Subject: Hand rivet gun for sheet-metal and maintenance work

Hello,

We supply tools to roofers, ventilation fitters and repair shops, and we want a hand rivet gun of our own. We expect to sell 100,000 a year. The works cost, packed, should be no more than 6 euros, because it will hang beside cheap imports.

It must set ISO 15977 blind rivets of 2.4, 3.2, 4.0 and 4.8 mm. Their mandrels are 1.5, 1.9, 2.3 and 2.8 mm thick and stand out at least 27 mm. The hardest breaks at 4.7 kN. People will sometimes put in a tougher rivet, so a pull of 6.5 kN must leave no lasting bend.

The other hand usually holds the sheet, so this is a one-hand tool. The squeeze should not exceed 400 N at the middle of the handle. A rivet that needs 10 mm of draw should be done in two squeezes at most. The broken mandrel must come out without taking the tool apart.

Our fitters rivet inside channels 25 mm wide and 35 mm deep, and the tool has to reach the bottom. Closed, it should be under 300 mm long to fit our tool bags, and it should weigh less than 650 g. It must stay closed in the bag.

Whatever has to be changed between rivet sizes must travel on the tool, together with anything needed to change it. Loose parts get lost on the first day.

Expect damp vans, metal dust and up to a hundred rivets in a day.

Please send us a design with your reasons, and tell us plainly where it falls short.

Regards,
Purchasing, hand tools

**Design reasoning**

**Force and hand travel**

1. **The 4.8 mm rivet sets the ratio.** 4,700 N from a 400 N hand needs at least 11.75 to 1 before friction.

2. **The jaw case travels 8.0 mm per squeeze.** Up to 1.7 mm of that closes the jaws on the mandrel, which leaves 6.3 mm of draw, or 12.6 mm in two squeezes. Doing 10 mm in one squeeze needs an 11.7 mm stroke. At 400 N the hand would then move at least 4,700 × 11.7 / 400 = 137 mm, far too much.

3. **One lever on one pivot does the work.** The jaw case hangs on a 13.5 mm arm ahead of the pivot and the hand's centre is 185 mm behind it. That gives 13.7 to 1, or 343 N before friction. The lever swings 34.6 degrees and the hand moves 112 mm.
   - A toggle linkage could cut this to 4,700 × 8 / 400 = 94 mm at best. It saves 18 mm and costs extra links and pins.
   - Using the full 300 mm length puts the hand at about 220 mm. The force drops to 288 N, but the hand moves 133 mm.

**A frame that closes the force loop**

4. **The frame is a channel of 1.9 mm S355 sheet**, and its tail is the lower handle. The pivot carries 4,700 + 343 = 5.0 kN, so each hole bears 2,520 / (7 × 1.9) = 189 MPa. A die-cast aluminium frame that yields at about 150 MPa needs cheeks of 3,500 / (7 × 150) = 3.3 mm at the 6.5 kN pull, and still a steel thread in the nose. At 6 euros, one pressing wins.

5. **A steel nose tube gives the reach.** It is 18.5 mm across and 39.5 mm long. With the 6 mm nosepiece head it puts the frame 45.5 mm from the work. The stored nosepieces hang 6 mm lower, so 39.5 mm stays clear. The tube is in compression: 4,700 N over 92 mm² is 51 MPa.

6. **The lever is an inverted U of 1.9 mm C45** between the cheeks. Its front is a fork round the jaw case. Its heel lands on the frame's floor 1.5 degrees past the locked position, so the lever has a metal stop.

**Gripping four mandrels with one pair of jaws**

7. **Two equal half-cone jaws sit in a 10 degree taper.** Pulling wedges them tighter. With friction of 0.1, each jaw presses inward with 2,350 / tan 15.7° = 8.4 kN. They close to 1.2 mm, below the thinnest mandrel. Using one shape twice saves a mould.

8. **The nosepiece opens the jaws.** As the handles open, its inner cone enters their mouth and parts them, at full opening 0.1 mm wider than its own bore. The bores are 1.8, 2.2, 2.7 and 3.2 mm. With the largest nosepiece, a 27 mm mandrel reaches 7 mm into the teeth.

9. **A sprung pusher closes the jaws.** Pusher and cross pin both have a 3.5 mm passage, so a broken mandrel can fall out of the nose or the back.

10. **The jaw spring also holds the cross pin.** It stands in a recess 2.5 mm deep in the pin, which stops the pin from sliding out. This saves clips, and the pin still comes out for cleaning the jaws.

**Nothing loose in the bag**

11. **One nosepiece works and three are parked** under the frame, in tapped collars in its floor. All share an M8 x 0.75 thread and a 10 mm hexagon. The wrench snaps into the lower grip.

12. **A wire loop locks the handles** by swinging over the upper grip. A torsion spring on the pivot pin opens them.

**How each piece is made at 100,000 a year**

- Frame: progressive die, then formed and pierced. Bends have an inside radius of one thickness.
- Nose tube: cold-extruded C10C, drilled and tapped. It is welded to the frame, and both are carbonitrided and powder coated as one.
- Lever: blanked, formed, pierced, hardened and powder coated. It needs an open U without undercut.
- Jaw case: 16MnCr5, extruded as a short cup and drawn out over a mandrel. The bore is open to the top. It is case hardened and the taper ground.
- Jaws and pusher: metal injection moulded in O1 and 16MnCr5, then hardened. The jaws' backs are ground.
- Pins: pivot pin headed in 23MnB4; cross pin cut and milled in 42CrMo4. Both are hardened and plated.
- Nosepieces: headed, thread-rolled and drilled 16MnCr5, case hardened and plated.
- Springs and lock: formed from spring steel wire.
- Grips: laser-markable TPE moulded on long smooth cores, with saw teeth cut in the steel tails instead of undercuts in the mould. The upper one's pinch warning is to be marked by laser, because print would rub off; it isn't in the model yet.
- Wrench: C45 strip from a progressive die.
- Bought: one DIN 6799 clip, size 6.

**Assembly**

1. Weld the nose tube into the frame, harden and coat.
2. Push the grips onto frame and lever.
3. Stand the opening spring in its floor hole. Lay in the lever, swung right up, then fit the greased pivot pin and its clip.
4. Drop greased jaws, pusher and jaw spring into the case. Hold the spring down with a wire through the case.
5. Lower the case through the fork into the nose tube. Push in the cross pin, turn its recess to the spring and pull out the wire.
6. Screw in the four nosepieces, snap in the wrench and spring the lock into its eyes.

**Check against the brief**

- Four rivet sizes, 27 mm mandrels: met. The bores are 0.3 to 0.4 mm over the mandrels.
- 400 N squeeze: to be tested. It is 343 N before friction, an estimated 369 N greased and 383 N dry. Grips 10 mm further forward would save 6 mm of hand travel, but a neglected tool would then need 383 × 185 / 175 = 405 N and miss it.
- 6.5 kN without lasting bend: missed by the estimate, and to be tested. The jaw case's core under the jaws is estimated at 1,110 MPa, above its yield of about 1,050. Its wall must be thicker there, by a figure still to be worked out, and the nose tube's bore wider. Further up the case must stay 14 mm across, with the opening spring only 0.3 mm away, and its foot must still pass that spring and the lever's 15 mm fork. The pivot holes may also bed in slightly.
- One-hand use: missed at full opening. The grips then measure about 156 mm over their outsides, more than most hands span, so the first part of the squeeze needs help. This is the price of 13.7 to 1 and an 8 mm stroke. Grips 10 mm further forward would still measure about 156 - 6 = 150 mm. Three squeezes for 10 mm, at a stroke of 10 / 3 + 1.7 = 5.0 mm, would take off 3 × 185 / 13.5 = 41 mm at most and still leave at least 115 mm, where about 90 mm suits a hand on plier handles. Would you accept a second hand at the start of each squeeze?
- 10 mm in two squeezes: 12.6 mm before the teeth bite. Each 0.1 mm of bite costs about 0.6 mm a squeeze. To be tested.
- Mandrel removal: met, through a 3.5 mm passage, against 2.8 mm for the thickest mandrel, or out of the nose.
- Channel 25 x 35 mm: met, with an 18.5 mm nose and 39.5 mm clear, if the handles lie across the channel. Along it, the fingers have no room above its edges. Must the tool work that way too? Then the nose tube and jaw case must grow by about a finger's thickness.
- Under 300 mm closed: met, 265 mm.
- Under 650 g: estimated at 570 g, to be weighed.
- Stays closed: met for storage. The opening spring pushes on the lock with only about 4 N, and the loop comes free only when the handles are squeezed 1.5 degrees further. The lock isn't meant to hold a mandrel's pull.
- Changing parts on the tool: met, three spares and a wrench.
- Damp, dust and a hundred rivets a day: to be tested. Most steel faces are coated, plated or greased, but nothing is sealed, and the jaws bear on the taper along a line.
- 6 euros: not costed. Pieces, assembly and packing must be priced and added up before any dies are ordered. The pressed frame, the shared jaw shape, the single coating run and the clipless cross pin serve it.
- Thicker jaw case, wider nose tube bore: neither change is in the model that follows. The jaw case holds up its release; the dies for lever and frame also wait for your answer on the second hand.
- Also weak: at the stop the grips are only about 11 mm apart, and less than 8 mm at the lock's lug, so fingers can be pinched. The upper grip and the pack are to warn to keep fingers, the helping hand's too, out of the gap. Widening it to 25 mm would open the grips 18 mm further, which a one-hand tool can't afford. The hazard stays open: a guard or a grip shape that keeps fingers out must be worked out before release.

design.py (build123d, millimetres) builds the pieces and their assembly, and ends with product, the parts list, where each made piece names the folder of its shop programs. Its other words: bodies: what moves as one, the first standing still; joins: how the copies of a body hold; joints: a tree, each at 0 in the pose drawn; after: joints that move first; holds_by: the pair that keeps a setting, or hand, or load; flexible: thin and springy; stops: copies that meet at the end of a range; loops: pins that close a linkage; followers: pushed along until they touch; springs: their two ends; order: each copy with the way it comes from, and how far; show: about six seconds of the product at work; stands: false if it is held, hung or bolted down; comes_out: pulls right out; yearly: how many are made in a year; spec: the ratings, loads, sizes and flows of such a product; turn: leaves its place by turning.

FILE: design.py
"""Plier-type hand riveter for blind rivets of 2.4 to 4.8 mm, closed and locked, nose down."""
from functools import cache
from math import asin, cos, degrees, radians, sin, sqrt, tan

from build123d import *


PLAY, CHAMFER, COAT = 0.2, 0.5, 0.07
ROOT_R = 0.6  # inside corners of frame and nose tube, which are quenched
BLEND = 100  # radius of the kinks along frame and lever
THROUGH = 20  # to each side of the middle plane

# Nosepieces; origin on the shoulder
HEX_AF, HEAD_H, FACE_D, FACE_CONE = 10, 6, 7, 4
BORES = {"4.8": 3.2, "4.0": 2.7, "3.2": 2.2, "2.4": 1.8}  # for the mandrels of ISO 15977 blind rivets, by rivet size
THREAD, PITCH, THREAD_L = 8, 0.75, 7.5  # M8 x 0.75; the shoulder bears the setting load
NECK_D, NECK_L = 6.8, 1.2  # an undercut, clear of the female thread's 7.2 crests, so that the shoulder seats
TIP_D, TIP_ROOT, TIP_LAND, TIP_PLAY = 5.2, 0.8, 0.3, 0.1  # the tip's 90 degree cone parts the jaws to TIP_PLAY over the bore

# Nose tube; origin on its tip
NOSE_D, NOSE_L, NOSE_TIP_D, NOSE_CONE, NOSE_EDGE = 18.5, 39.5, 15, 5, 2
NOSE_BORE, NOSE_FLOOR, SPIGOT_D, NOSE_SINK = 15, 8.5, 17, 8.4  # the jaw case has room to rock, and a 27 mm mandrel goes 7 mm into the teeth

# Frame; origin on the nose's axis, under the floor
FLOOR_Z = HEAD_H + NOSE_L
FRAME_T, FRAME_R, FRAME_HALF, CHEEK_H, FRONT = 1.9, 3.8, 12.25, 37.5, -15.5
FRAME_END = 244  # inside the grip
FRAME_PLAN = ((-30, FRAME_HALF), (40, FRAME_HALF), (138, 8), (255, 6.7))  # x, half width
FRAME_FLOOR = ((-30, 0), (107, 0), (255, 3.5))  # x, z
CHEEK = [(FRONT, -5), (FRONT, 14, 40), (-8, CHEEK_H, 8), (49.5, CHEEK_H, 2), (74, 16.5, 42), (140, 14.8),
         (FRAME_END - 5, 13.7, 2), (FRAME_END, 6), (FRAME_END, -5)]  # x, z, corner radius
LIP_H, LIP_GAP, MITRE_H, INSIDE = 8.5, 0.5, 3, FRAME_HALF - FRAME_T
LIP_HALF, LIP_ROOT, FLAT_HALF = INSIDE - LIP_GAP, 9, FRAME_HALF - FRAME_R
LIP_CUT = [(INSIDE, 50), (INSIDE, MITRE_H), (14, MITRE_H / 2), (14, 0),
           (LIP_ROOT, 0), (LIP_ROOT, MITRE_H), (LIP_HALF, FRAME_R), (LIP_HALF, LIP_H)]  # y, z: over the lip and down its mitre
RELIEF_W, RELIEF_ANGLE = 2.4, 40  # each mitre is a notch in the blank, so many degrees up the cheek's bend; its round end starts no crack
SLOT_W, SLOT_L = 11.5, 20.5
SPARE_X, SPARE_PITCH = 34.5, 26
SPARES = [SPARE_X + i * SPARE_PITCH for i in range(3)]
COLLAR_D, COLLAR_H = THREAD + FRAME_T, 1.5  # drawn up round the tapped holes, no higher than their rims stretch; the spares are only parked

# Pivot and cross pin, both greased: the short arm gives 13.7 to 1 at the middle of the grip
ARM, ARM_ANGLE, PIVOT_H = 13.5, 19, 22.5
PIVOT_X, ARM_RISE = ARM * cos(radians(ARM_ANGLE)), ARM * sin(radians(ARM_ANGLE))
PIVOT_Z = FLOOR_Z + PIVOT_H
PIN_Z = PIVOT_Z + ARM_RISE
PIVOT_HEAD_D, PIVOT_HEAD_H, PIVOT_RIM = 12.5, 2.5, 0.8
PIVOT_D, PIVOT_TAIL, PIVOT_POINT, END_PLAY = 7, 1.5, 0.3, 0.6
CLIP_GROOVE, CLIP_D, CLIP_T, CLIP_MOUTH = 6, 12, 0.7, 5.3  # DIN 6799 size 6
GROOVE_W, GROOVE_AT = CLIP_T + 0.05, 2 * FRAME_HALF + END_PLAY
PIVOT_L = GROOVE_AT + GROOVE_W + PIVOT_TAIL
PIN_D, PIN_L = 9, 24
PASSAGE, FUNNEL_D, FUNNEL_ANGLE = 3.5, 5.5, 60  # the spent mandrel's way out
SEAT_D, SEAT_DEPTH = 8.4, 2.5  # the jaw spring's end coils stand in this recess and hold the pin; it comes out for cleaning the jaws
PIN_SLOT_W, PIN_SLOT_DEPTH = 1.2, 1.5  # in the far end, for the screwdriver that turns the recess to the spring or off it

# Lever; origin on the pivot
LEVER_T, LEVER_R, LEVER_HALF, FORK = 1.9, 5.5, 9.8, -21.5
LEVER_END = 231  # inside the grip
LEVER_PLAN = ((-35, LEVER_HALF), (10, LEVER_HALF), (32, 7.8), (240, 6.1))  # x, half width
LEVER_BACK = ((-35, 14.5), (12, 15.8), (104, 27.25), (240, 35.7))  # x, z
SQUEEZE, HEEL_Z = 1.5, FRAME_T + 2 * COAT - PIVOT_H  # so many degrees past the locked pose, just enough to free the lock, the heel lands on the frame's floor
HEEL = [(x, HEEL_Z + x * tan(radians(SQUEEZE)), 4) for x in (29, 41)]
LEVER_EDGE = [(FORK, 13.5, 4), (FORK, -10.5, 10), (18, -9, 6), *HEEL, (51, -0.5, 20), (77, 9.3, 70), (157, 21.6, 100),
              (LEVER_END, 28.5, 1), (LEVER_END, 45), (-5, 45), (-5, 16)]  # x, z, corner radius
NOTCH_X, NOTCH_W = -5, 15

# Jaw case; origin on its lower end
CASE_D, CASE_BORE, WIRE_HOLE_D, WIRE_HOLE_Z = 14, 10, 3.5, 41
CASE_L, CASE_PIN, CASE_MOUTH, MOUTH_L, MOUTH_EDGE, TAPER = 63, 50.2, 6.2, 1.5, 0.3, 10
CASE_Z = PIN_Z - CASE_PIN
WEDGE = 0.5 / tan(radians(TAPER))  # along the taper, for each mm across it
CONE_L = MOUTH_L + (CASE_BORE - CASE_MOUTH) * WEDGE
DROP = CASE_Z - HEAD_H - NOSE_FLOOR  # until the case bottoms in the nose
OPEN = ARM_ANGLE + degrees(asin((DROP - ARM_RISE) / ARM))

# Jaws, pusher and jaw spring
JAW_L, JAW_TIP_D, JAW_D, JAW_GAP, JAW_SLOPE = 12, 4.8, 7.5, 0.04, 20
JAW_SHIFT = 0.1  # the back's cone is off centre, so that a jaw bears along its middle and its edges stay free
JAW_SHUT, JAW_OPEN = 1.2, 3.3  # across the teeth
TEETH, TOOTH_PITCH, TOOTH_H = 9, 0.75, 0.3  # they end with the back's cone, so that a jaw bears evenly on the case's taper
LEAD_IN = 1.5  # shut, the jaws' mouth is 4.2 across and takes the largest nosepiece's 3.8 tip
JAW_Z = CASE_Z + MOUTH_L - (CASE_MOUTH - JAW_TIP_D - 2 * JAW_SHIFT) * WEDGE
JAW_SPREAD = (CASE_BORE - JAW_D) / 2 - JAW_SHIFT  # until a jaw meets the case's bore
JAW_LIFT = JAW_SPREAD / sin(radians(TAPER))
PUSHER_LIFT = JAW_SPREAD * (2 * WEDGE - tan(radians(JAW_SLOPE)))
PUSHER_D, PUSHER_NOSE_D, PUSHER_TAIL_D, DRAFT = 9.7, 7.4, 5.8, 0.06
PUSHER_NOSE, PUSHER_BODY, PUSHER_SEAT, PUSHER_L = 4, 5, 11, 30  # the tail guides the spring, and the spent mandrel up to the cross pin
PUSHER_Z = JAW_Z + JAW_L - (JAW_D / 2 + JAW_SHIFT) * tan(radians(JAW_SLOPE))
SPRING_D, SPRING_WIRE, SPRING_COILS, SPRING_FREE = 8, 0.8, 16, 43.5
SPRING_Z = PUSHER_Z + PUSHER_SEAT
SPRING_L = PIN_Z - PIN_D / 2 + SEAT_DEPTH - SPRING_Z

# Opening spring; origin in its coil. One leg stands in a hole of the floor and one under the lever's back
COIL_WIRE, COIL_R, COIL_PITCH, COIL_TURNS, COIL_PRELOAD = 2, 9, 2.3, 4, 80
COIL_X, COIL_Y = PIVOT_X + COIL_R - (COIL_WIRE + PIVOT_D) / 2, -1.6  # its legs draw the coil back against the pivot pin, clear of the jaw case
LOW_LEG_ANGLE, TOP_LEG_ANGLE, TOP_LEG, LEG_HOLE_D = 55, 13, 27, 3.5
LOW_COS, LOW_SIN = cos(radians(LOW_LEG_ANGLE)), sin(radians(LOW_LEG_ANGLE))
LOW_LEG = (PIVOT_H - (COIL_R + COIL_WIRE / 2) * LOW_COS) / LOW_SIN
WRAP = 360 * COIL_TURNS + 180 - LOW_LEG_ANGLE - TOP_LEG_ANGLE
COIL_L = COIL_PITCH * WRAP / 360
LEG_HOLE = (COIL_X + ((PIVOT_H - FRAME_T) * LOW_COS - COIL_R - COIL_WIRE / 2) / LOW_SIN + LEG_HOLE_D / 2, COIL_Y - COIL_L / 2)

# Grips; each shares the origin of the piece that it is pushed on
GRIP_HALF, GRIP_R, GRIP_EDGE, CROWN = 10.5, 4, 1, 4
GRIP_FIT, GATE_LAND, UPPER_SLOPE = 0.2, 0.2, 4.3  # tightness a side, a flat on each tail for the gate, slope of the lever's tail
BARBS, BARB_L, BARB_H = (0.6, 0.72, 0.84), 4, 1  # cut into the edges of both tails; the grips' smooth, tight pockets swell into the gaps
UPPER = [(115, 10.5, 5), (115, 24, 5), (144, 39, 6), (153, 35.5, 14), (221, 38, 6), (236.5, 43.5, 5.5), (235.5, 27.5, 11),
         (217, 20.3, 40), (164, 20.3, 50)]  # x, z, corner radius
UPPER_FLANK = [(90, GRIP_HALF), (240, GRIP_HALF)]  # x, half width
MOUTH_X, MOUTH_Z, MOUTH_LEAN = 132.5, 25, 20
LOWER = [(135, -2, 5), (152, -1.5, 6), (161, -6, 6), (170.5, 0, 7), (184, -4.3, 13), (194.5, 0, 8), (205.5, -4, 13), (215.5, 0, 10),
         (254, 0, 7), (235.5, 33.5, 5.5), (226, 26.5, 10), (135, 27.5, 5)]  # three finger scallops, the heel, the lock's lug, the hood
LOWER_FLANK, LUG_ANGLE = [(40, GRIP_HALF), (126, GRIP_HALF, 25), (139, 5.5, 12), (160, 5.5)], 60  # draws in toward the lug, along that slope
DECK_X, DECK_Z, DECK_SLOPE, HOOD_X = 145, 18.5, 2, 196.5

# Wrench for the nosepieces' hexagon; origin under the middle of its ring
WRENCH_T, RING_D, RING_BLEND, WRENCH_W = 1.9, 17.5, 8, 12
CRANK_X, CRANK_H, CRANK_ANGLE, CRANK_R = 12, 5, 40, 3
WRENCH_L, WRENCH_TAPER_X, WRENCH_TIP_W, PINCH = 75, 24, 11, 0.1  # its tail
PIP_X, PIP_Y, PIP_R = 66, 3.1, 3  # a pip on each edge clicks into the pocket's wall
WRENCH_AT = Location((151, 0, 20), (0, 3, 0))

# Handle lock; origin on its hinge
LOCK_X, LOCK_Z, LOCK_WIRE, LOCK_R = 234, 24, 1.8, 3.6
LOCK_H, LOCK_LEAN = 36.6, 3
LOCK_AHEAD, LOCK_SWING = -27.8, 125  # until it meets the upper grip, and the lower grip's heel
LOCK_END, EYE_D = 0.7, 1.6  # its ends turn stiffly in two tight blind eyes, so it stays where it is put
LOCK_PATH = [(LOCK_END, 0), (7, 0), (7, 8), (13.5, 16.5), (13.5, LOCK_H)]  # y, z
LOCK_SEAT = (LOCK_X - LOCK_H * sin(radians(LOCK_LEAN)) - PIVOT_X, 0, LOCK_Z + LOCK_H * cos(radians(LOCK_LEAN)) - PIVOT_H)  # its groove in the upper grip
EYE_MOUTH_D, EYE_HALF = 4, 4


def rounded(corners):
    """A face through corners (x, y), or (x, y, radius)."""
    with BuildSketch() as face:
        Polygon(*[c[:2] for c in corners], align=None)
        for x, y, radius in (c for c in corners if len(c) == 3):
            fillet(face.vertices().sort_by_distance((x, y, 0))[0], radius)
    return face.sketch


def mirrored(half):
    return half + [(-u, v) for u, v in half[::-1]]


def blended(line):
    return [line[0], *[(*p, BLEND) for p in line[1:-1]], line[-1]]


def plan_view(half):
    """A face that is symmetric about the X axis."""
    return rounded(half + [(x, -y, *radius) for x, y, *radius in half[::-1]])


@cache
def channel(back, plan, radius, open_z, inset):
    """The solid form of a channel, inset from its outer skin; its legs run from the back line to open_z."""
    with BuildPart() as form:
        with BuildSketch(Plane.XZ):
            add(rounded([*blended(back), (back[-1][0], open_z), (back[0][0], open_z)]))
            offset(amount=-inset, kind=Kind.INTERSECTION)
        extrude(amount=THROUGH, both=True)
        with BuildSketch():
            add(plan_view(blended(plan)))
            offset(amount=-inset, kind=Kind.INTERSECTION)
        extrude(amount=80, both=True, mode=Mode.INTERSECT)
        fillet([e for e in form.edges() if abs((e % 0.5).X) > 0.9 and abs(e.center().Z - open_z) > 5], radius - inset)
    return form.part


def frame_form(inset=0):
    """The frame's channel, closed in front by the bend of the lip."""
    with BuildPart() as form:
        with BuildSketch(Plane.XZ):
            add(rounded([(FRONT + inset, 60), (FRONT + inset, inset, FRAME_R - inset), (0, inset), (0, -10), (250, -10), (250, 60)]))
        extrude(amount=THROUGH, both=True)
        add(channel(FRAME_FLOOR, FRAME_PLAN, FRAME_R, 50, inset), mode=Mode.INTERSECT)
    return form.part


def lever_form(inset=0):
    return channel(LEVER_BACK, LEVER_PLAN, LEVER_R, -30, inset)


def barbed(corners, start, end, side):
    """A side view with saw teeth in its tail's edge: the grip slides on over their backs and catches on their faces."""
    start, end = Vector(start[:2]), Vector(end[:2])
    with BuildSketch() as view:
        add(rounded(corners))
        with Locations(*[start + (end - start) * share for share in BARBS]):
            Polygon((0, -side * BARB_H), (0, side * BARB_H), (-2 * BARB_L, side * BARB_H), align=None, mode=Mode.SUBTRACT)
    return view.sketch


FRAME_SIDE, LEVER_SIDE = barbed(CHEEK, *CHEEK[-4:-2], side=1), barbed(LEVER_EDGE, *LEVER_EDGE[-5:-3], side=-1)
FRAME_CORE, LEVER_CORE = (offset(rounded(corners), -GRIP_FIT) for corners in (CHEEK, LEVER_EDGE))


def trimmed(form, side):
    """What lies of a form within its side view."""
    with BuildPart() as part:
        with BuildSketch(Plane.XZ):
            add(side)
        extrude(amount=THROUGH, both=True)
        add(form, mode=Mode.INTERSECT)
    return part.part


def turned(profile):
    """A solid of revolution about Z through points (r, z)."""
    with BuildPart() as part:
        with BuildSketch(Plane.XZ):
            add(rounded(profile))
        revolve(axis=Axis.Z)
    return part.part


def lip_window():
    """The opening over the lip, and the notches that part it from the cheeks."""
    with BuildPart() as window:
        with BuildSketch(Plane.YZ.offset(FRONT + FRAME_R)):
            Polygon(*mirrored(LIP_CUT), align=None)
        extrude(amount=-2 * FRAME_R)
        with Locations(*[Location((FRONT + FRAME_R, side * FLAT_HALF, FRAME_R), (side * RELIEF_ANGLE, 0, 0)) for side in (1, -1)]):
            Cylinder(RELIEF_W / 2, 2 * FRAME_R, align=(Align.CENTER, Align.CENTER, Align.MAX))
    return window.part


def make_frame():
    with BuildPart() as frame:
        add(trimmed(frame_form(), FRAME_SIDE))
        add(frame_form(FRAME_T), mode=Mode.SUBTRACT)
        add(lip_window(), mode=Mode.SUBTRACT)
        with BuildSketch(Plane.XY.offset(FRAME_T)):
            with Locations(*[(x, 0) for x in SPARES]):
                Circle(COLLAR_D / 2)
        extrude(amount=COLLAR_H)
        fillet(frame.edges(Select.LAST).filter_by(GeomType.CIRCLE).filter_by(lambda e: e.is_closed).group_by(Axis.Z)[0], ROOT_R)
        # pivot holes and the cross pin's slots
        with BuildSketch(Plane.XZ):
            with Locations((0, PIVOT_H)):
                SlotOverall(SLOT_L, SLOT_W, rotation=90)
            with Locations((PIVOT_X, PIVOT_H)):
                Circle((PIVOT_D + PLAY) / 2)
        extrude(amount=THROUGH, both=True, mode=Mode.SUBTRACT)
        # seats of the nose tube and the opening spring's leg, and tapped holes for the spare nosepieces
        with BuildSketch():
            Circle((SPIGOT_D + PLAY) / 2)
            with Locations(LEG_HOLE):
                Circle(LEG_HOLE_D / 2)
            with Locations(*[(x, 0) for x in SPARES]):
                Circle(THREAD / 2)
        extrude(amount=FRAME_T + COLLAR_H, mode=Mode.SUBTRACT)
    return frame.part


def make_lever():
    with BuildPart() as lever:
        add(trimmed(lever_form(), LEVER_SIDE))
        add(lever_form(LEVER_T), mode=Mode.SUBTRACT)
        # the fork round the jaw case
        with BuildSketch():
            SlotCenterPoint((FORK, 0), (NOTCH_X, 0), NOTCH_W)
        extrude(amount=30, mode=Mode.SUBTRACT)
        with BuildSketch(Plane.XZ):
            Circle((PIVOT_D + PLAY) / 2)
            with Locations((-PIVOT_X, ARM_RISE)):
                Circle((PIN_D + PLAY) / 2)
        extrude(amount=THROUGH, both=True, mode=Mode.SUBTRACT)
    return lever.part


NOSE_TIP = [(0, 0), (NOSE_TIP_D / 2, 0, NOSE_EDGE), (NOSE_D / 2, NOSE_CONE, NOSE_EDGE), (NOSE_D / 2, NOSE_L)]
SPIGOT = [(SPIGOT_D / 2, NOSE_L), (SPIGOT_D / 2, NOSE_L + FRAME_T)]
NOSE_HOLLOW = [(NOSE_BORE / 2, NOSE_L + FRAME_T), (NOSE_BORE / 2, NOSE_FLOOR, ROOT_R), (0, NOSE_FLOOR)]


def make_nose_tube():
    with BuildPart() as tube:
        add(turned([*NOSE_TIP, *SPIGOT, *NOSE_HOLLOW]))
        with Locations(Plane.XY.reverse()):
            CounterSinkHole(THREAD / 2, NOSE_SINK / 2, counter_sink_angle=90)
    return tube.part


def nosepiece_tip(rivet):
    """With the handles open, the tip reaches just far enough to part the jaws for its mandrel."""
    land = BORES[rivet] / 2 + TIP_LAND
    reach = JAW_Z - DROP - HEAD_H + (BORES[rivet] + TIP_PLAY - JAW_SHUT) * WEDGE + LEAD_IN - TIP_LAND + TIP_PLAY / 2
    return [(TIP_D / 2, THREAD_L + TIP_ROOT), (TIP_D / 2, reach + land - TIP_D / 2), (land, reach), (0, reach)]


NOSEPIECE_HEAD = [(0, -HEAD_H), (FACE_D / 2, -HEAD_H), (HEX_AF / sqrt(3), FACE_CONE - HEAD_H), (HEX_AF / sqrt(3), 0)]


def make_nosepiece(rivet):
    with BuildPart() as nosepiece:
        with BuildSketch():
            RegularPolygon(HEX_AF / 2, 6, major_radius=False)
        extrude(amount=-HEAD_H)
        add(turned([*NOSEPIECE_HEAD, (0, 0)]), mode=Mode.INTERSECT)
        add(turned([(0, 0), (NECK_D / 2, 0), (NECK_D / 2, NECK_L), (THREAD / 2, NECK_L), (THREAD / 2, THREAD_L), *nosepiece_tip(rivet)]))
        Hole(BORES[rivet] / 2)
    return nosepiece.part


CASE_FOOT = [(CASE_MOUTH / 2, MOUTH_EDGE), (CASE_MOUTH / 2 + MOUTH_EDGE, 0), (CASE_D / 2 - CHAMFER, 0), (CASE_D / 2, CHAMFER)]
CASE_TOP = [(CASE_D / 2, CASE_L - CHAMFER), (CASE_D / 2 - CHAMFER, CASE_L), (CASE_BORE / 2, CASE_L)]
CASE_TAPER = [(CASE_BORE / 2, CONE_L), (CASE_MOUTH / 2, MOUTH_L)]  # hard, unplated and greased


def make_jaw_case():
    with BuildPart() as case:
        add(turned([*CASE_FOOT, *CASE_TOP, *CASE_TAPER]))
        with Locations((0, 0, CASE_PIN)):
            Cylinder((PIN_D + PLAY) / 2, 2 * CASE_D, rotation=(90, 0, 0), mode=Mode.SUBTRACT)
        # a wire through this hole holds the spring down while the cross pin goes in
        with Locations((0, 0, WIRE_HOLE_Z)):
            Cylinder(WIRE_HOLE_D / 2, 2 * CASE_D, rotation=(0, 90, 0), mode=Mode.SUBTRACT)
    return case.part


def vee(z):
    """The roof of two flat slopes on which pusher and jaws meet, with its ridge down at z."""
    rise = CASE_BORE * tan(radians(JAW_SLOPE))
    with BuildPart() as wedge:
        with BuildSketch(Plane.YZ):
            Polygon((0, z), (CASE_BORE, z + rise), (CASE_BORE, z + 30), (-CASE_BORE, z + 30), (-CASE_BORE, z + rise), align=None)
        extrude(amount=CASE_BORE, both=True)
    return wedge.part


def jaw_outside(stock=0):
    return [(0, 0), (JAW_TIP_D / 2 + stock, 0), (JAW_D / 2 + stock, (JAW_D - JAW_TIP_D) * WEDGE), (JAW_D / 2 + stock, JAW_L), (0, JAW_L)]


def make_jaw(stock=0):
    crest = JAW_OPEN / 2
    teeth = [p for i in range(TEETH) for z in [LEAD_IN + i * TOOTH_PITCH] for p in ((crest, z), (crest + TOOTH_H, z + TOOTH_PITCH / 4))]
    with BuildPart() as jaw:
        with Locations((0, JAW_SHIFT, 0)):
            add(turned(jaw_outside(stock)))
        split(bisect_by=Plane.XZ.offset(-JAW_GAP / 2), keep=Keep.BOTTOM)
        with Locations((0, (JAW_SHUT - JAW_OPEN) / 2, 0)):
            add(turned([(0, 0), (crest + LEAD_IN, 0), *teeth, (crest + TOOTH_H, JAW_L), (0, JAW_L)]), mode=Mode.SUBTRACT)
        add(vee(PUSHER_Z - JAW_Z), mode=Mode.SUBTRACT)
    return jaw.part


def make_jaw_pusher():
    with BuildPart() as pusher:
        add(turned([(PASSAGE / 2 + 2 * DRAFT, 0), (PUSHER_NOSE_D / 2 - DRAFT, 0), (PUSHER_NOSE_D / 2, PUSHER_NOSE),
                    (PUSHER_D / 2 - DRAFT, PUSHER_BODY), (PUSHER_D / 2, PUSHER_SEAT), (PUSHER_TAIL_D / 2, PUSHER_SEAT),
                    (PUSHER_TAIL_D / 2 - 2 * DRAFT, PUSHER_L), (PASSAGE / 2 + 2 * DRAFT, PUSHER_L), (PASSAGE / 2, PUSHER_SEAT)]))
        add(vee(0), mode=Mode.INTERSECT)
    return pusher.part


def make_jaw_spring():
    with BuildPart() as spring:
        with BuildSketch():
            Circle(SPRING_D / 2)
            Circle(SPRING_D / 2 - SPRING_WIRE, mode=Mode.SUBTRACT)
        extrude(amount=SPRING_L)
    return spring.part

def make_cross_pin():
    with BuildPart() as pin:
        Cylinder(PIN_D / 2, PIN_L, rotation=(90, 0, 0))
        chamfer(pin.edges().filter_by(GeomType.CIRCLE), CHAMFER)
        with Locations(Plane.XY.offset(-PIN_D / 2).reverse()):
            Hole(SEAT_D / 2, SEAT_DEPTH)
        with Locations(Plane.XY.offset(SEAT_DEPTH - PIN_D / 2).reverse()):
            CounterSinkHole(PASSAGE / 2, FUNNEL_D / 2, counter_sink_angle=FUNNEL_ANGLE)
        with Locations((0, PIN_L / 2, 0)):
            Box(PIN_SLOT_W, 2 * PIN_SLOT_DEPTH, PIN_D, mode=Mode.SUBTRACT)
    return pin.part

def make_pivot_pin():
    with BuildPart() as pin:
        with BuildSketch(Plane.XZ):
            with BuildLine():
                Polyline((PIVOT_HEAD_D / 2, PIVOT_RIM), (PIVOT_HEAD_D / 2, 0), (PIVOT_D / 2, 0), (PIVOT_D / 2, PIVOT_POINT - PIVOT_L),
                         (PIVOT_D / 2 - PIVOT_POINT, -PIVOT_L), (0, -PIVOT_L), (0, PIVOT_HEAD_H))
                TangentArc((0, PIVOT_HEAD_H), (PIVOT_HEAD_D / 2, PIVOT_RIM), tangent=(1, 0))
            make_face()
            with Locations((CLIP_GROOVE / 2, -GROOVE_AT)):
                Rectangle(PIVOT_D, GROOVE_W, align=(Align.MIN, Align.MAX), mode=Mode.SUBTRACT)
        revolve(axis=Axis.Z)
    return pin.part


def make_e_clip():
    with BuildPart() as clip:
        with BuildSketch():
            Circle(CLIP_D / 2)
            Circle(CLIP_GROOVE / 2, mode=Mode.SUBTRACT)
            Rectangle(CLIP_D, CLIP_MOUTH, align=(Align.MIN, Align.CENTER), mode=Mode.SUBTRACT)
        extrude(amount=CLIP_T)
    return clip.part


def leg(angle, side, length):
    """Root and tip of a leg of the opening spring; side 1 is the upper leg."""
    way = Vector(cos(radians(angle)), 0, side * sin(radians(angle)))
    root = side * Vector(-way.Z * COIL_R, COIL_L / 2, way.X * COIL_R)
    return root, root + way * length


LOW_ROOT, LOW_TIP = leg(LOW_LEG_ANGLE, -1, LOW_LEG)
TOP_ROOT, TOP_TIP = leg(TOP_LEG_ANGLE, 1, TOP_LEG)


def make_opening_spring():
    with BuildPart() as spring:
        with BuildLine() as path:
            Line(LOW_TIP, LOW_ROOT)
            add(Plane((0, LOW_ROOT.Y, 0), x_dir=(LOW_ROOT.X, 0, LOW_ROOT.Z), z_dir=(0, 1, 0)) * Edge.make_helix(COIL_PITCH, COIL_L, COIL_R))
            Line(TOP_ROOT, TOP_TIP)
        with BuildSketch(Plane(LOW_TIP, z_dir=LOW_ROOT - LOW_TIP)):
            Circle(COIL_WIRE / 2)
        sweep(path=path.wire(), is_frenet=True)
    return spring.part


def slope(angle, origin=(0, 0, 0)):
    """A plane that rises toward +X."""
    return Plane(Location(origin, (0, -angle, 0)))


def grip_body(outline, flank, flank_slope=0, core_slope=0):
    """The side outline, crowned for the mould's draft, between two flanks, with round shoulders."""
    with BuildPart() as body:
        with BuildSketch(Plane.XZ):
            add(rounded(outline))
        extrude(amount=GRIP_HALF + 1, both=True, taper=CROWN)
        with BuildSketch(slope(flank_slope)):
            add(plan_view(flank))
        extrude(amount=250, both=True, mode=Mode.INTERSECT)
        rims = body.faces().filter_by(lambda f: abs(f.normal_at().Y) < 0.5).edges()
        fillet([e for e in rims if min(abs(v.Y) for v in e.vertices()) > 1], GRIP_R)
        way = slope(core_slope).x_dir
        split(bisect_by=Plane(body.part.closest_points(way * 10000)[0], z_dir=-way).offset(GATE_LAND))
    return body.part


MOUTH = Plane((MOUTH_X, 0, MOUTH_Z), z_dir=slope(MOUTH_LEAN).x_dir)
DECK = slope(DECK_SLOPE, (DECK_X, 0, DECK_Z))


def lever_pocket():
    return trimmed(lever_form(GRIP_FIT), LEVER_CORE)


def make_upper_grip():
    with BuildPart() as grip:
        add(grip_body(UPPER, UPPER_FLANK, core_slope=UPPER_SLOPE))
        split(bisect_by=MOUTH)
        fillet(grip.faces().filter_by(MOUTH).edges(), GRIP_EDGE)
        add(lever_pocket(), mode=Mode.SUBTRACT)
        with Locations(LOCK_SEAT):
            Cylinder(LOCK_WIRE / 2, 2 * GRIP_HALF, rotation=(90, 0, 0), mode=Mode.SUBTRACT)
    return grip.part


def wrench_plan(inset=0):
    with BuildSketch() as tail:
        add(plan_view([(0, WRENCH_W / 2 - inset), (WRENCH_TAPER_X, WRENCH_W / 2 - inset), (WRENCH_L, WRENCH_TIP_W / 2 - inset, 2)]))
        with Locations((PIP_X, PIP_Y), (PIP_X, -PIP_Y)):
            Circle(PIP_R - inset)
    return tail.sketch


def over_deck():
    """The room ahead of the hood, where the wrench lies."""
    with BuildPart() as room:
        with Locations(DECK):
            Box(2 * (HOOD_X - DECK_X), 30, 15, align=(Align.CENTER, Align.CENTER, Align.MIN))
    return room.part


def lower_pockets():
    """The room for the frame's tail, and the wedge under the hood that pinches the wrench."""
    with BuildPart() as pockets:
        with BuildSketch(Plane(WRENCH_AT).offset(CRANK_H + WRENCH_T - PINCH)):
            add(wrench_plan(PINCH))
        extrude(amount=-10)
        split(bisect_by=DECK)
        add(trimmed(frame_form(GRIP_FIT), FRAME_CORE))
    return pockets.part


def make_lower_grip():
    with BuildPart() as grip:
        add(grip_body(LOWER, LOWER_FLANK, flank_slope=LUG_ANGLE))
        split(bisect_by=Plane.YZ.offset(DECK_X))
        add(over_deck(), mode=Mode.SUBTRACT)
        fillet(grip.faces().filter_by(DECK).edges().filter_by(lambda e: abs(e.center().Y) > 1), GRIP_EDGE)
        fillet(grip.faces().sort_by(Axis.X)[0].edges(), GRIP_EDGE / 2)
        add(lower_pockets(), mode=Mode.SUBTRACT)
        with Locations(*[Plane((LOCK_X, side * GRIP_HALF, LOCK_Z), z_dir=(0, side, 0)) for side in (1, -1)]):
            CounterBoreHole(EYE_D / 2, EYE_MOUTH_D / 2, GRIP_HALF - EYE_HALF, GRIP_HALF - LOCK_END + PLAY)
    return grip.part


def make_wrench():
    top, skew = CRANK_X + CRANK_H / tan(radians(CRANK_ANGLE)), WRENCH_T * tan(radians(CRANK_ANGLE / 2))
    with BuildPart() as wrench:
        with BuildSketch() as blank:
            add(wrench_plan())
            Circle(RING_D / 2)
            fillet(blank.vertices().filter_by_position(Axis.X, 1, RING_D / 2), RING_BLEND)
            RegularPolygon((HEX_AF + PLAY) / 2, 6, major_radius=False, mode=Mode.SUBTRACT)
        extrude(amount=20)
        with BuildSketch(Plane.XZ):
            add(rounded([(-RING_D, 0), (CRANK_X, 0, CRANK_R + WRENCH_T), (top, CRANK_H, CRANK_R), (WRENCH_L, CRANK_H), (WRENCH_L, CRANK_H + WRENCH_T),
                         (top - skew, CRANK_H + WRENCH_T, CRANK_R + WRENCH_T), (CRANK_X - skew, WRENCH_T, CRANK_R), (-RING_D, WRENCH_T)]))
        extrude(amount=RING_D, both=True, mode=Mode.INTERSECT)
    return wrench.part


def make_handle_lock():
    with BuildPart() as lock:
        with BuildLine(Plane.YZ) as path:
            FilletPolyline(*mirrored(LOCK_PATH), radius=LOCK_R)
        with BuildSketch(Plane.XZ.offset(-LOCK_END)):
            Circle(LOCK_WIRE / 2)
        sweep(path=path.line)
    return lock.part


if __name__ == "__main__":
    on_frame, on_pivot = Location((0, 0, FLOOR_Z)), Location((PIVOT_X, 0, PIVOT_Z))
    jaw = make_jaw()
    assembly = Compound(children=[
        on_frame * make_frame(),  # Frame-1
        Location((0, 0, HEAD_H)) * make_nose_tube(),  # Nose tube-1
        on_pivot * make_lever(),  # Lever-1
        Location((PIVOT_X, -FRAME_HALF, PIVOT_Z), (90, 0, 0)) * make_pivot_pin(),  # Pivot pin-1
        Location((PIVOT_X, GROOVE_AT - FRAME_HALF, PIVOT_Z), (-90, 0, 0)) * make_e_clip(),  # E-clip-1
        Location((COIL_X, COIL_Y, PIVOT_Z)) * make_opening_spring(),  # Opening spring-1
        Location((0, 0, CASE_Z)) * make_jaw_case(),  # Jaw case-1
        Location((0, 0, PIN_Z)) * make_cross_pin(),  # Cross pin-1
        Location((0, 0, JAW_Z)) * jaw,  # Jaw-1
        Location((0, 0, JAW_Z), (0, 0, 180)) * jaw,  # Jaw-2
        Location((0, 0, PUSHER_Z)) * make_jaw_pusher(),  # Jaw pusher-1
        Location((0, 0, SPRING_Z)) * make_jaw_spring(),  # Jaw spring-1
        Location((0, 0, HEAD_H), (0, 0, 45)) * make_nosepiece("4.8"),  # Nosepiece 4.8-1
        Location((SPARES[0], 0, FLOOR_Z)) * make_nosepiece("4.0"),  # Nosepiece 4.0-1
        Location((SPARES[1], 0, FLOOR_Z)) * make_nosepiece("3.2"),  # Nosepiece 3.2-1
        Location((SPARES[2], 0, FLOOR_Z)) * make_nosepiece("2.4"),  # Nosepiece 2.4-1
        on_pivot * make_upper_grip(),  # Upper grip-1
        on_frame * make_lower_grip(),  # Lower grip-1
        on_frame * WRENCH_AT * make_wrench(),  # Wrench-1
        on_frame * Location((LOCK_X, 0, LOCK_Z), (0, -LOCK_LEAN, 0)) * make_handle_lock(),  # Handle lock-1
    ])

BLACK, BLUE, BRIGHT = "#34373a paint", "#3d6098 plastic", "chrome"
pivot, coil, lock_hinge = [PIVOT_X, 0, PIVOT_Z], Vector(COIL_X, COIL_Y, PIVOT_Z), [LOCK_X, 0, FLOOR_Z + LOCK_Z]
jaw_ways = [[0, side * sin(radians(TAPER)), cos(radians(TAPER))] for side in (1, -1)]
product = {
    "name": "Hand riveter",
    "yearly": 100000,
    "pieces": {
        "Frame": {"folder": "frame", "material": "structural steel S355", "finish": BLACK,
                  "threads": [{"male": False, "d": THREAD, "pitch": PITCH, "from": [x, 0, 0], "to": [x, 0, FRAME_T + COLLAR_H]} for x in SPARES]},
        "Nose tube": {"folder": "nose_tube", "material": "cold-heading steel C10C", "finish": BLACK,
                      "threads": [{"male": False, "d": THREAD, "pitch": PITCH, "from": [0, 0, 0], "to": [0, 0, NOSE_FLOOR]}]},
        "Lever": {"folder": "lever", "material": "steel C45", "finish": BLACK},
        "Pivot pin": {"folder": "pivot_pin", "material": "bolt steel 23MnB4", "finish": BRIGHT},
        "E-clip": {"bought": "DIN6799 6"},
        "Opening spring": {"folder": "opening_spring", "material": "spring steel", "finish": "blackened steel"},
        "Jaw case": {"folder": "jaw_case", "material": "case-hardening steel 16MnCr5", "finish": BRIGHT},
        "Cross pin": {"folder": "cross_pin", "material": "alloy steel 42CrMo4", "finish": BRIGHT},
        "Jaw": {"folder": "jaw", "material": "tool steel O1", "finish": "steel"},
        "Jaw pusher": {"folder": "jaw_pusher", "material": "case-hardening steel 16MnCr5", "finish": "blackened steel"},
        "Jaw spring": {"folder": "jaw_spring", "material": "spring steel", "finish": "blackened steel"},
        **{f"Nosepiece {rivet}": {"folder": "nosepiece_" + rivet.replace(".", ""), "material": "case-hardening steel 16MnCr5", "finish": BRIGHT,
                                  "threads": [{"male": True, "d": THREAD, "pitch": PITCH, "from": [0, 0, NECK_L], "to": [0, 0, THREAD_L]}]} for rivet in BORES},
        "Upper grip": {"folder": "upper_grip", "material": "TPE", "finish": BLUE},
        "Lower grip": {"folder": "lower_grip", "material": "TPE", "finish": BLUE},
        "Wrench": {"folder": "wrench", "material": "steel C45", "finish": BRIGHT},
        "Handle lock": {"folder": "handle_lock", "material": "spring steel", "finish": BRIGHT, "flexible": True},  # spread 10 mm to fit it
    },
    # the cross pin is free in case and lever; the jaw spring in its recess keeps it with the case
    "bodies": {"frame": ["Frame-1"], "lever": ["Lever-1", "Upper grip-1"], "case": ["Jaw case-1", "Cross pin-1", "Jaw spring-1"],
               "far jaw": ["Jaw-1"], "near jaw": ["Jaw-2"], "pusher": ["Jaw pusher-1"], "lock": ["Handle lock-1"], "nosepiece": ["Nosepiece 4.8-1"]},
    "joins": [["Nose tube-1", "Frame-1", "weld"],  # a ring weld at the shoulder, before hardening and coating
              ["Upper grip-1", "Lever-1", "press"], ["Lower grip-1", "Frame-1", "press"],
              ["Wrench-1", "Lower grip-1", "snap"]],  # a detent: the wrench is pulled out by hand to change nosepieces
    "joints": [
        {"name": "lever", "type": "hinge", "on": "frame", "moves": "lever", "at": pivot, "axis": [0, -1, 0], "range": [-SQUEEZE, OPEN], "after": {"lock": LOCK_SWING}},
        {"name": "case", "type": "turn-slide", "on": "frame", "moves": "case", "at": [0, 0, CASE_Z], "axis": [0, 0, 1], "about": [0, 1, 0]},
        {"name": "far jaw", "type": "slide", "on": "case", "moves": "far jaw", "at": [0, 0, JAW_Z], "axis": jaw_ways[0], "range": [0, JAW_LIFT]},
        {"name": "near jaw", "type": "slide", "on": "case", "moves": "near jaw", "at": [0, 0, JAW_Z], "axis": jaw_ways[1], "range": [0, JAW_LIFT]},
        {"name": "pusher", "type": "slide", "on": "case", "moves": "pusher", "at": [0, 0, PUSHER_Z], "axis": [0, 0, 1], "range": [0, PUSHER_LIFT]},
        {"name": "lock", "type": "hinge", "on": "frame", "moves": "lock", "at": lock_hinge, "axis": [0, 1, 0], "range": [LOCK_AHEAD, LOCK_SWING],
         "after": {"lever": -SQUEEZE}, "holds_by": ["Handle lock-1", "Lower grip-1"]},
        # the three spares, listed as part of the frame, unscrew in the same way and take its place
        {"name": "nosepiece", "type": "screw", "on": "frame", "moves": "nosepiece", "at": [0, 0, HEAD_H], "axis": [0, 0, -1], "pitch": PITCH,
         "range": [0, 360 * NOSE_FLOOR / PITCH], "comes_out": True},
    ],
    "loops": [{"between": ["lever", "case"], "at": [0, 0, PIN_Z], "axis": [0, 1, 0]}],
    "stops": [{"joint": "lever", "at": -SQUEEZE, "between": ["Lever-1", "Frame-1"]}, {"joint": "lever", "at": OPEN, "between": ["Jaw case-1", "Nose tube-1"]}],
    "followers": [{"joint": "far jaw", "between": ["Jaw-1", "Nosepiece 4.8-1"], "toward": -1},
                  {"joint": "near jaw", "between": ["Jaw-2", "Nosepiece 4.8-1"], "toward": -1},
                  {"joint": "pusher", "between": ["Jaw pusher-1", "Jaw-1"], "toward": -1}],
    "springs": [{"copy": "Jaw spring-1", "from": ["pusher", [0, 0, SPRING_Z]], "to": ["case", [0, 0, SPRING_Z + SPRING_L]]},
                {"copy": "Opening spring-1", "from": ["frame", list(coil + LOW_TIP)], "to": ["lever", list(coil + TOP_TIP)]}],
    "order": [
        {"put": ["Frame-1"]},
        {"put": ["Nose tube-1"], "from": [0, 0, -1], "travel": 10},
        {"put": ["Lower grip-1"], "from": [1, 0, 0], "travel": 105},
        {"put": ["Opening spring-1"], "from": [0, 0, 1], "travel": 45},
        {"group": "handle", "steps": [{"put": ["Lever-1"]}, {"put": ["Upper grip-1"], "from": list(slope(UPPER_SLOPE).x_dir), "travel": 105}]},
        {"put": ["@handle"], "from": [0, 0, 1], "travel": 45},  # it is pinned swung right up, with the spring all but slack
        {"put": ["Pivot pin-1"], "from": [0, -1, 0], "travel": 30},
        {"put": ["E-clip-1"], "from": [-1, 0, 0], "travel": 12},
        {"group": "chuck", "steps": [{"put": ["Jaw case-1"]}, {"put": ["Jaw-1"], "from": [0, 0, 1], "travel": 70}, {"put": ["Jaw-2"], "from": [0, 0, 1], "travel": 70},
                                     {"put": ["Jaw pusher-1"], "from": [0, 0, 1], "travel": 60}, {"put": ["Jaw spring-1"], "from": [0, 0, 1], "travel": 50}]},
        {"put": ["@chuck"], "from": [0, 0, 1], "travel": 70},  # the jaws' backs are greased; a wire holds the jaw spring down until the cross pin is in
        {"put": ["Cross pin-1"], "from": [0, -1, 0], "travel": 30},
        {"put": [f"Nosepiece {rivet}-1" for rivet in BORES], "from": [0, 0, -1], "travel": 20},
        {"put": ["Wrench-1"], "from": list(-Plane(WRENCH_AT).x_dir), "travel": 35},
        {"put": ["Handle lock-1"], "turn": {"at": lock_hinge, "axis": [0, 1, 0], "angle": 90}, "from": [1, 0, 0], "travel": 20},
    ],
    "show": [{"move": {"lever": -SQUEEZE}, "seconds": 0.4}, {"move": {"lock": LOCK_SWING}, "seconds": 0.7}, {"move": {"lever": OPEN}, "seconds": 1},
             {"move": {"lever": -SQUEEZE}, "seconds": 1.2}, {"move": {"lever": OPEN}, "seconds": 0.8}, {"move": {"lever": -SQUEEZE}, "seconds": 1.2},
             {"move": {"lock": 0}, "seconds": 0.7}, {"move": {"lever": 0}, "seconds": 0.3}],
    "stands": False,
    "spec": {"size": [265, None, 110], "grams": 570,
             "work": [{"drive": "lever", "by": "hand", "out": "case.slide", "travel": 8, "newtons": 4700}],
             "loads": [{"on": "Upper grip-1", "newtons": 400, "way": [0, 0, -1]}, {"on": "Nosepiece 4.8-1", "newtons": 4700, "way": [0, 0, 1]},
                       {"on": "Jaw case-1", "newtons": 4700, "way": [0, 0, -1]}, {"joint": "lever", "newtons": 400}]},
}
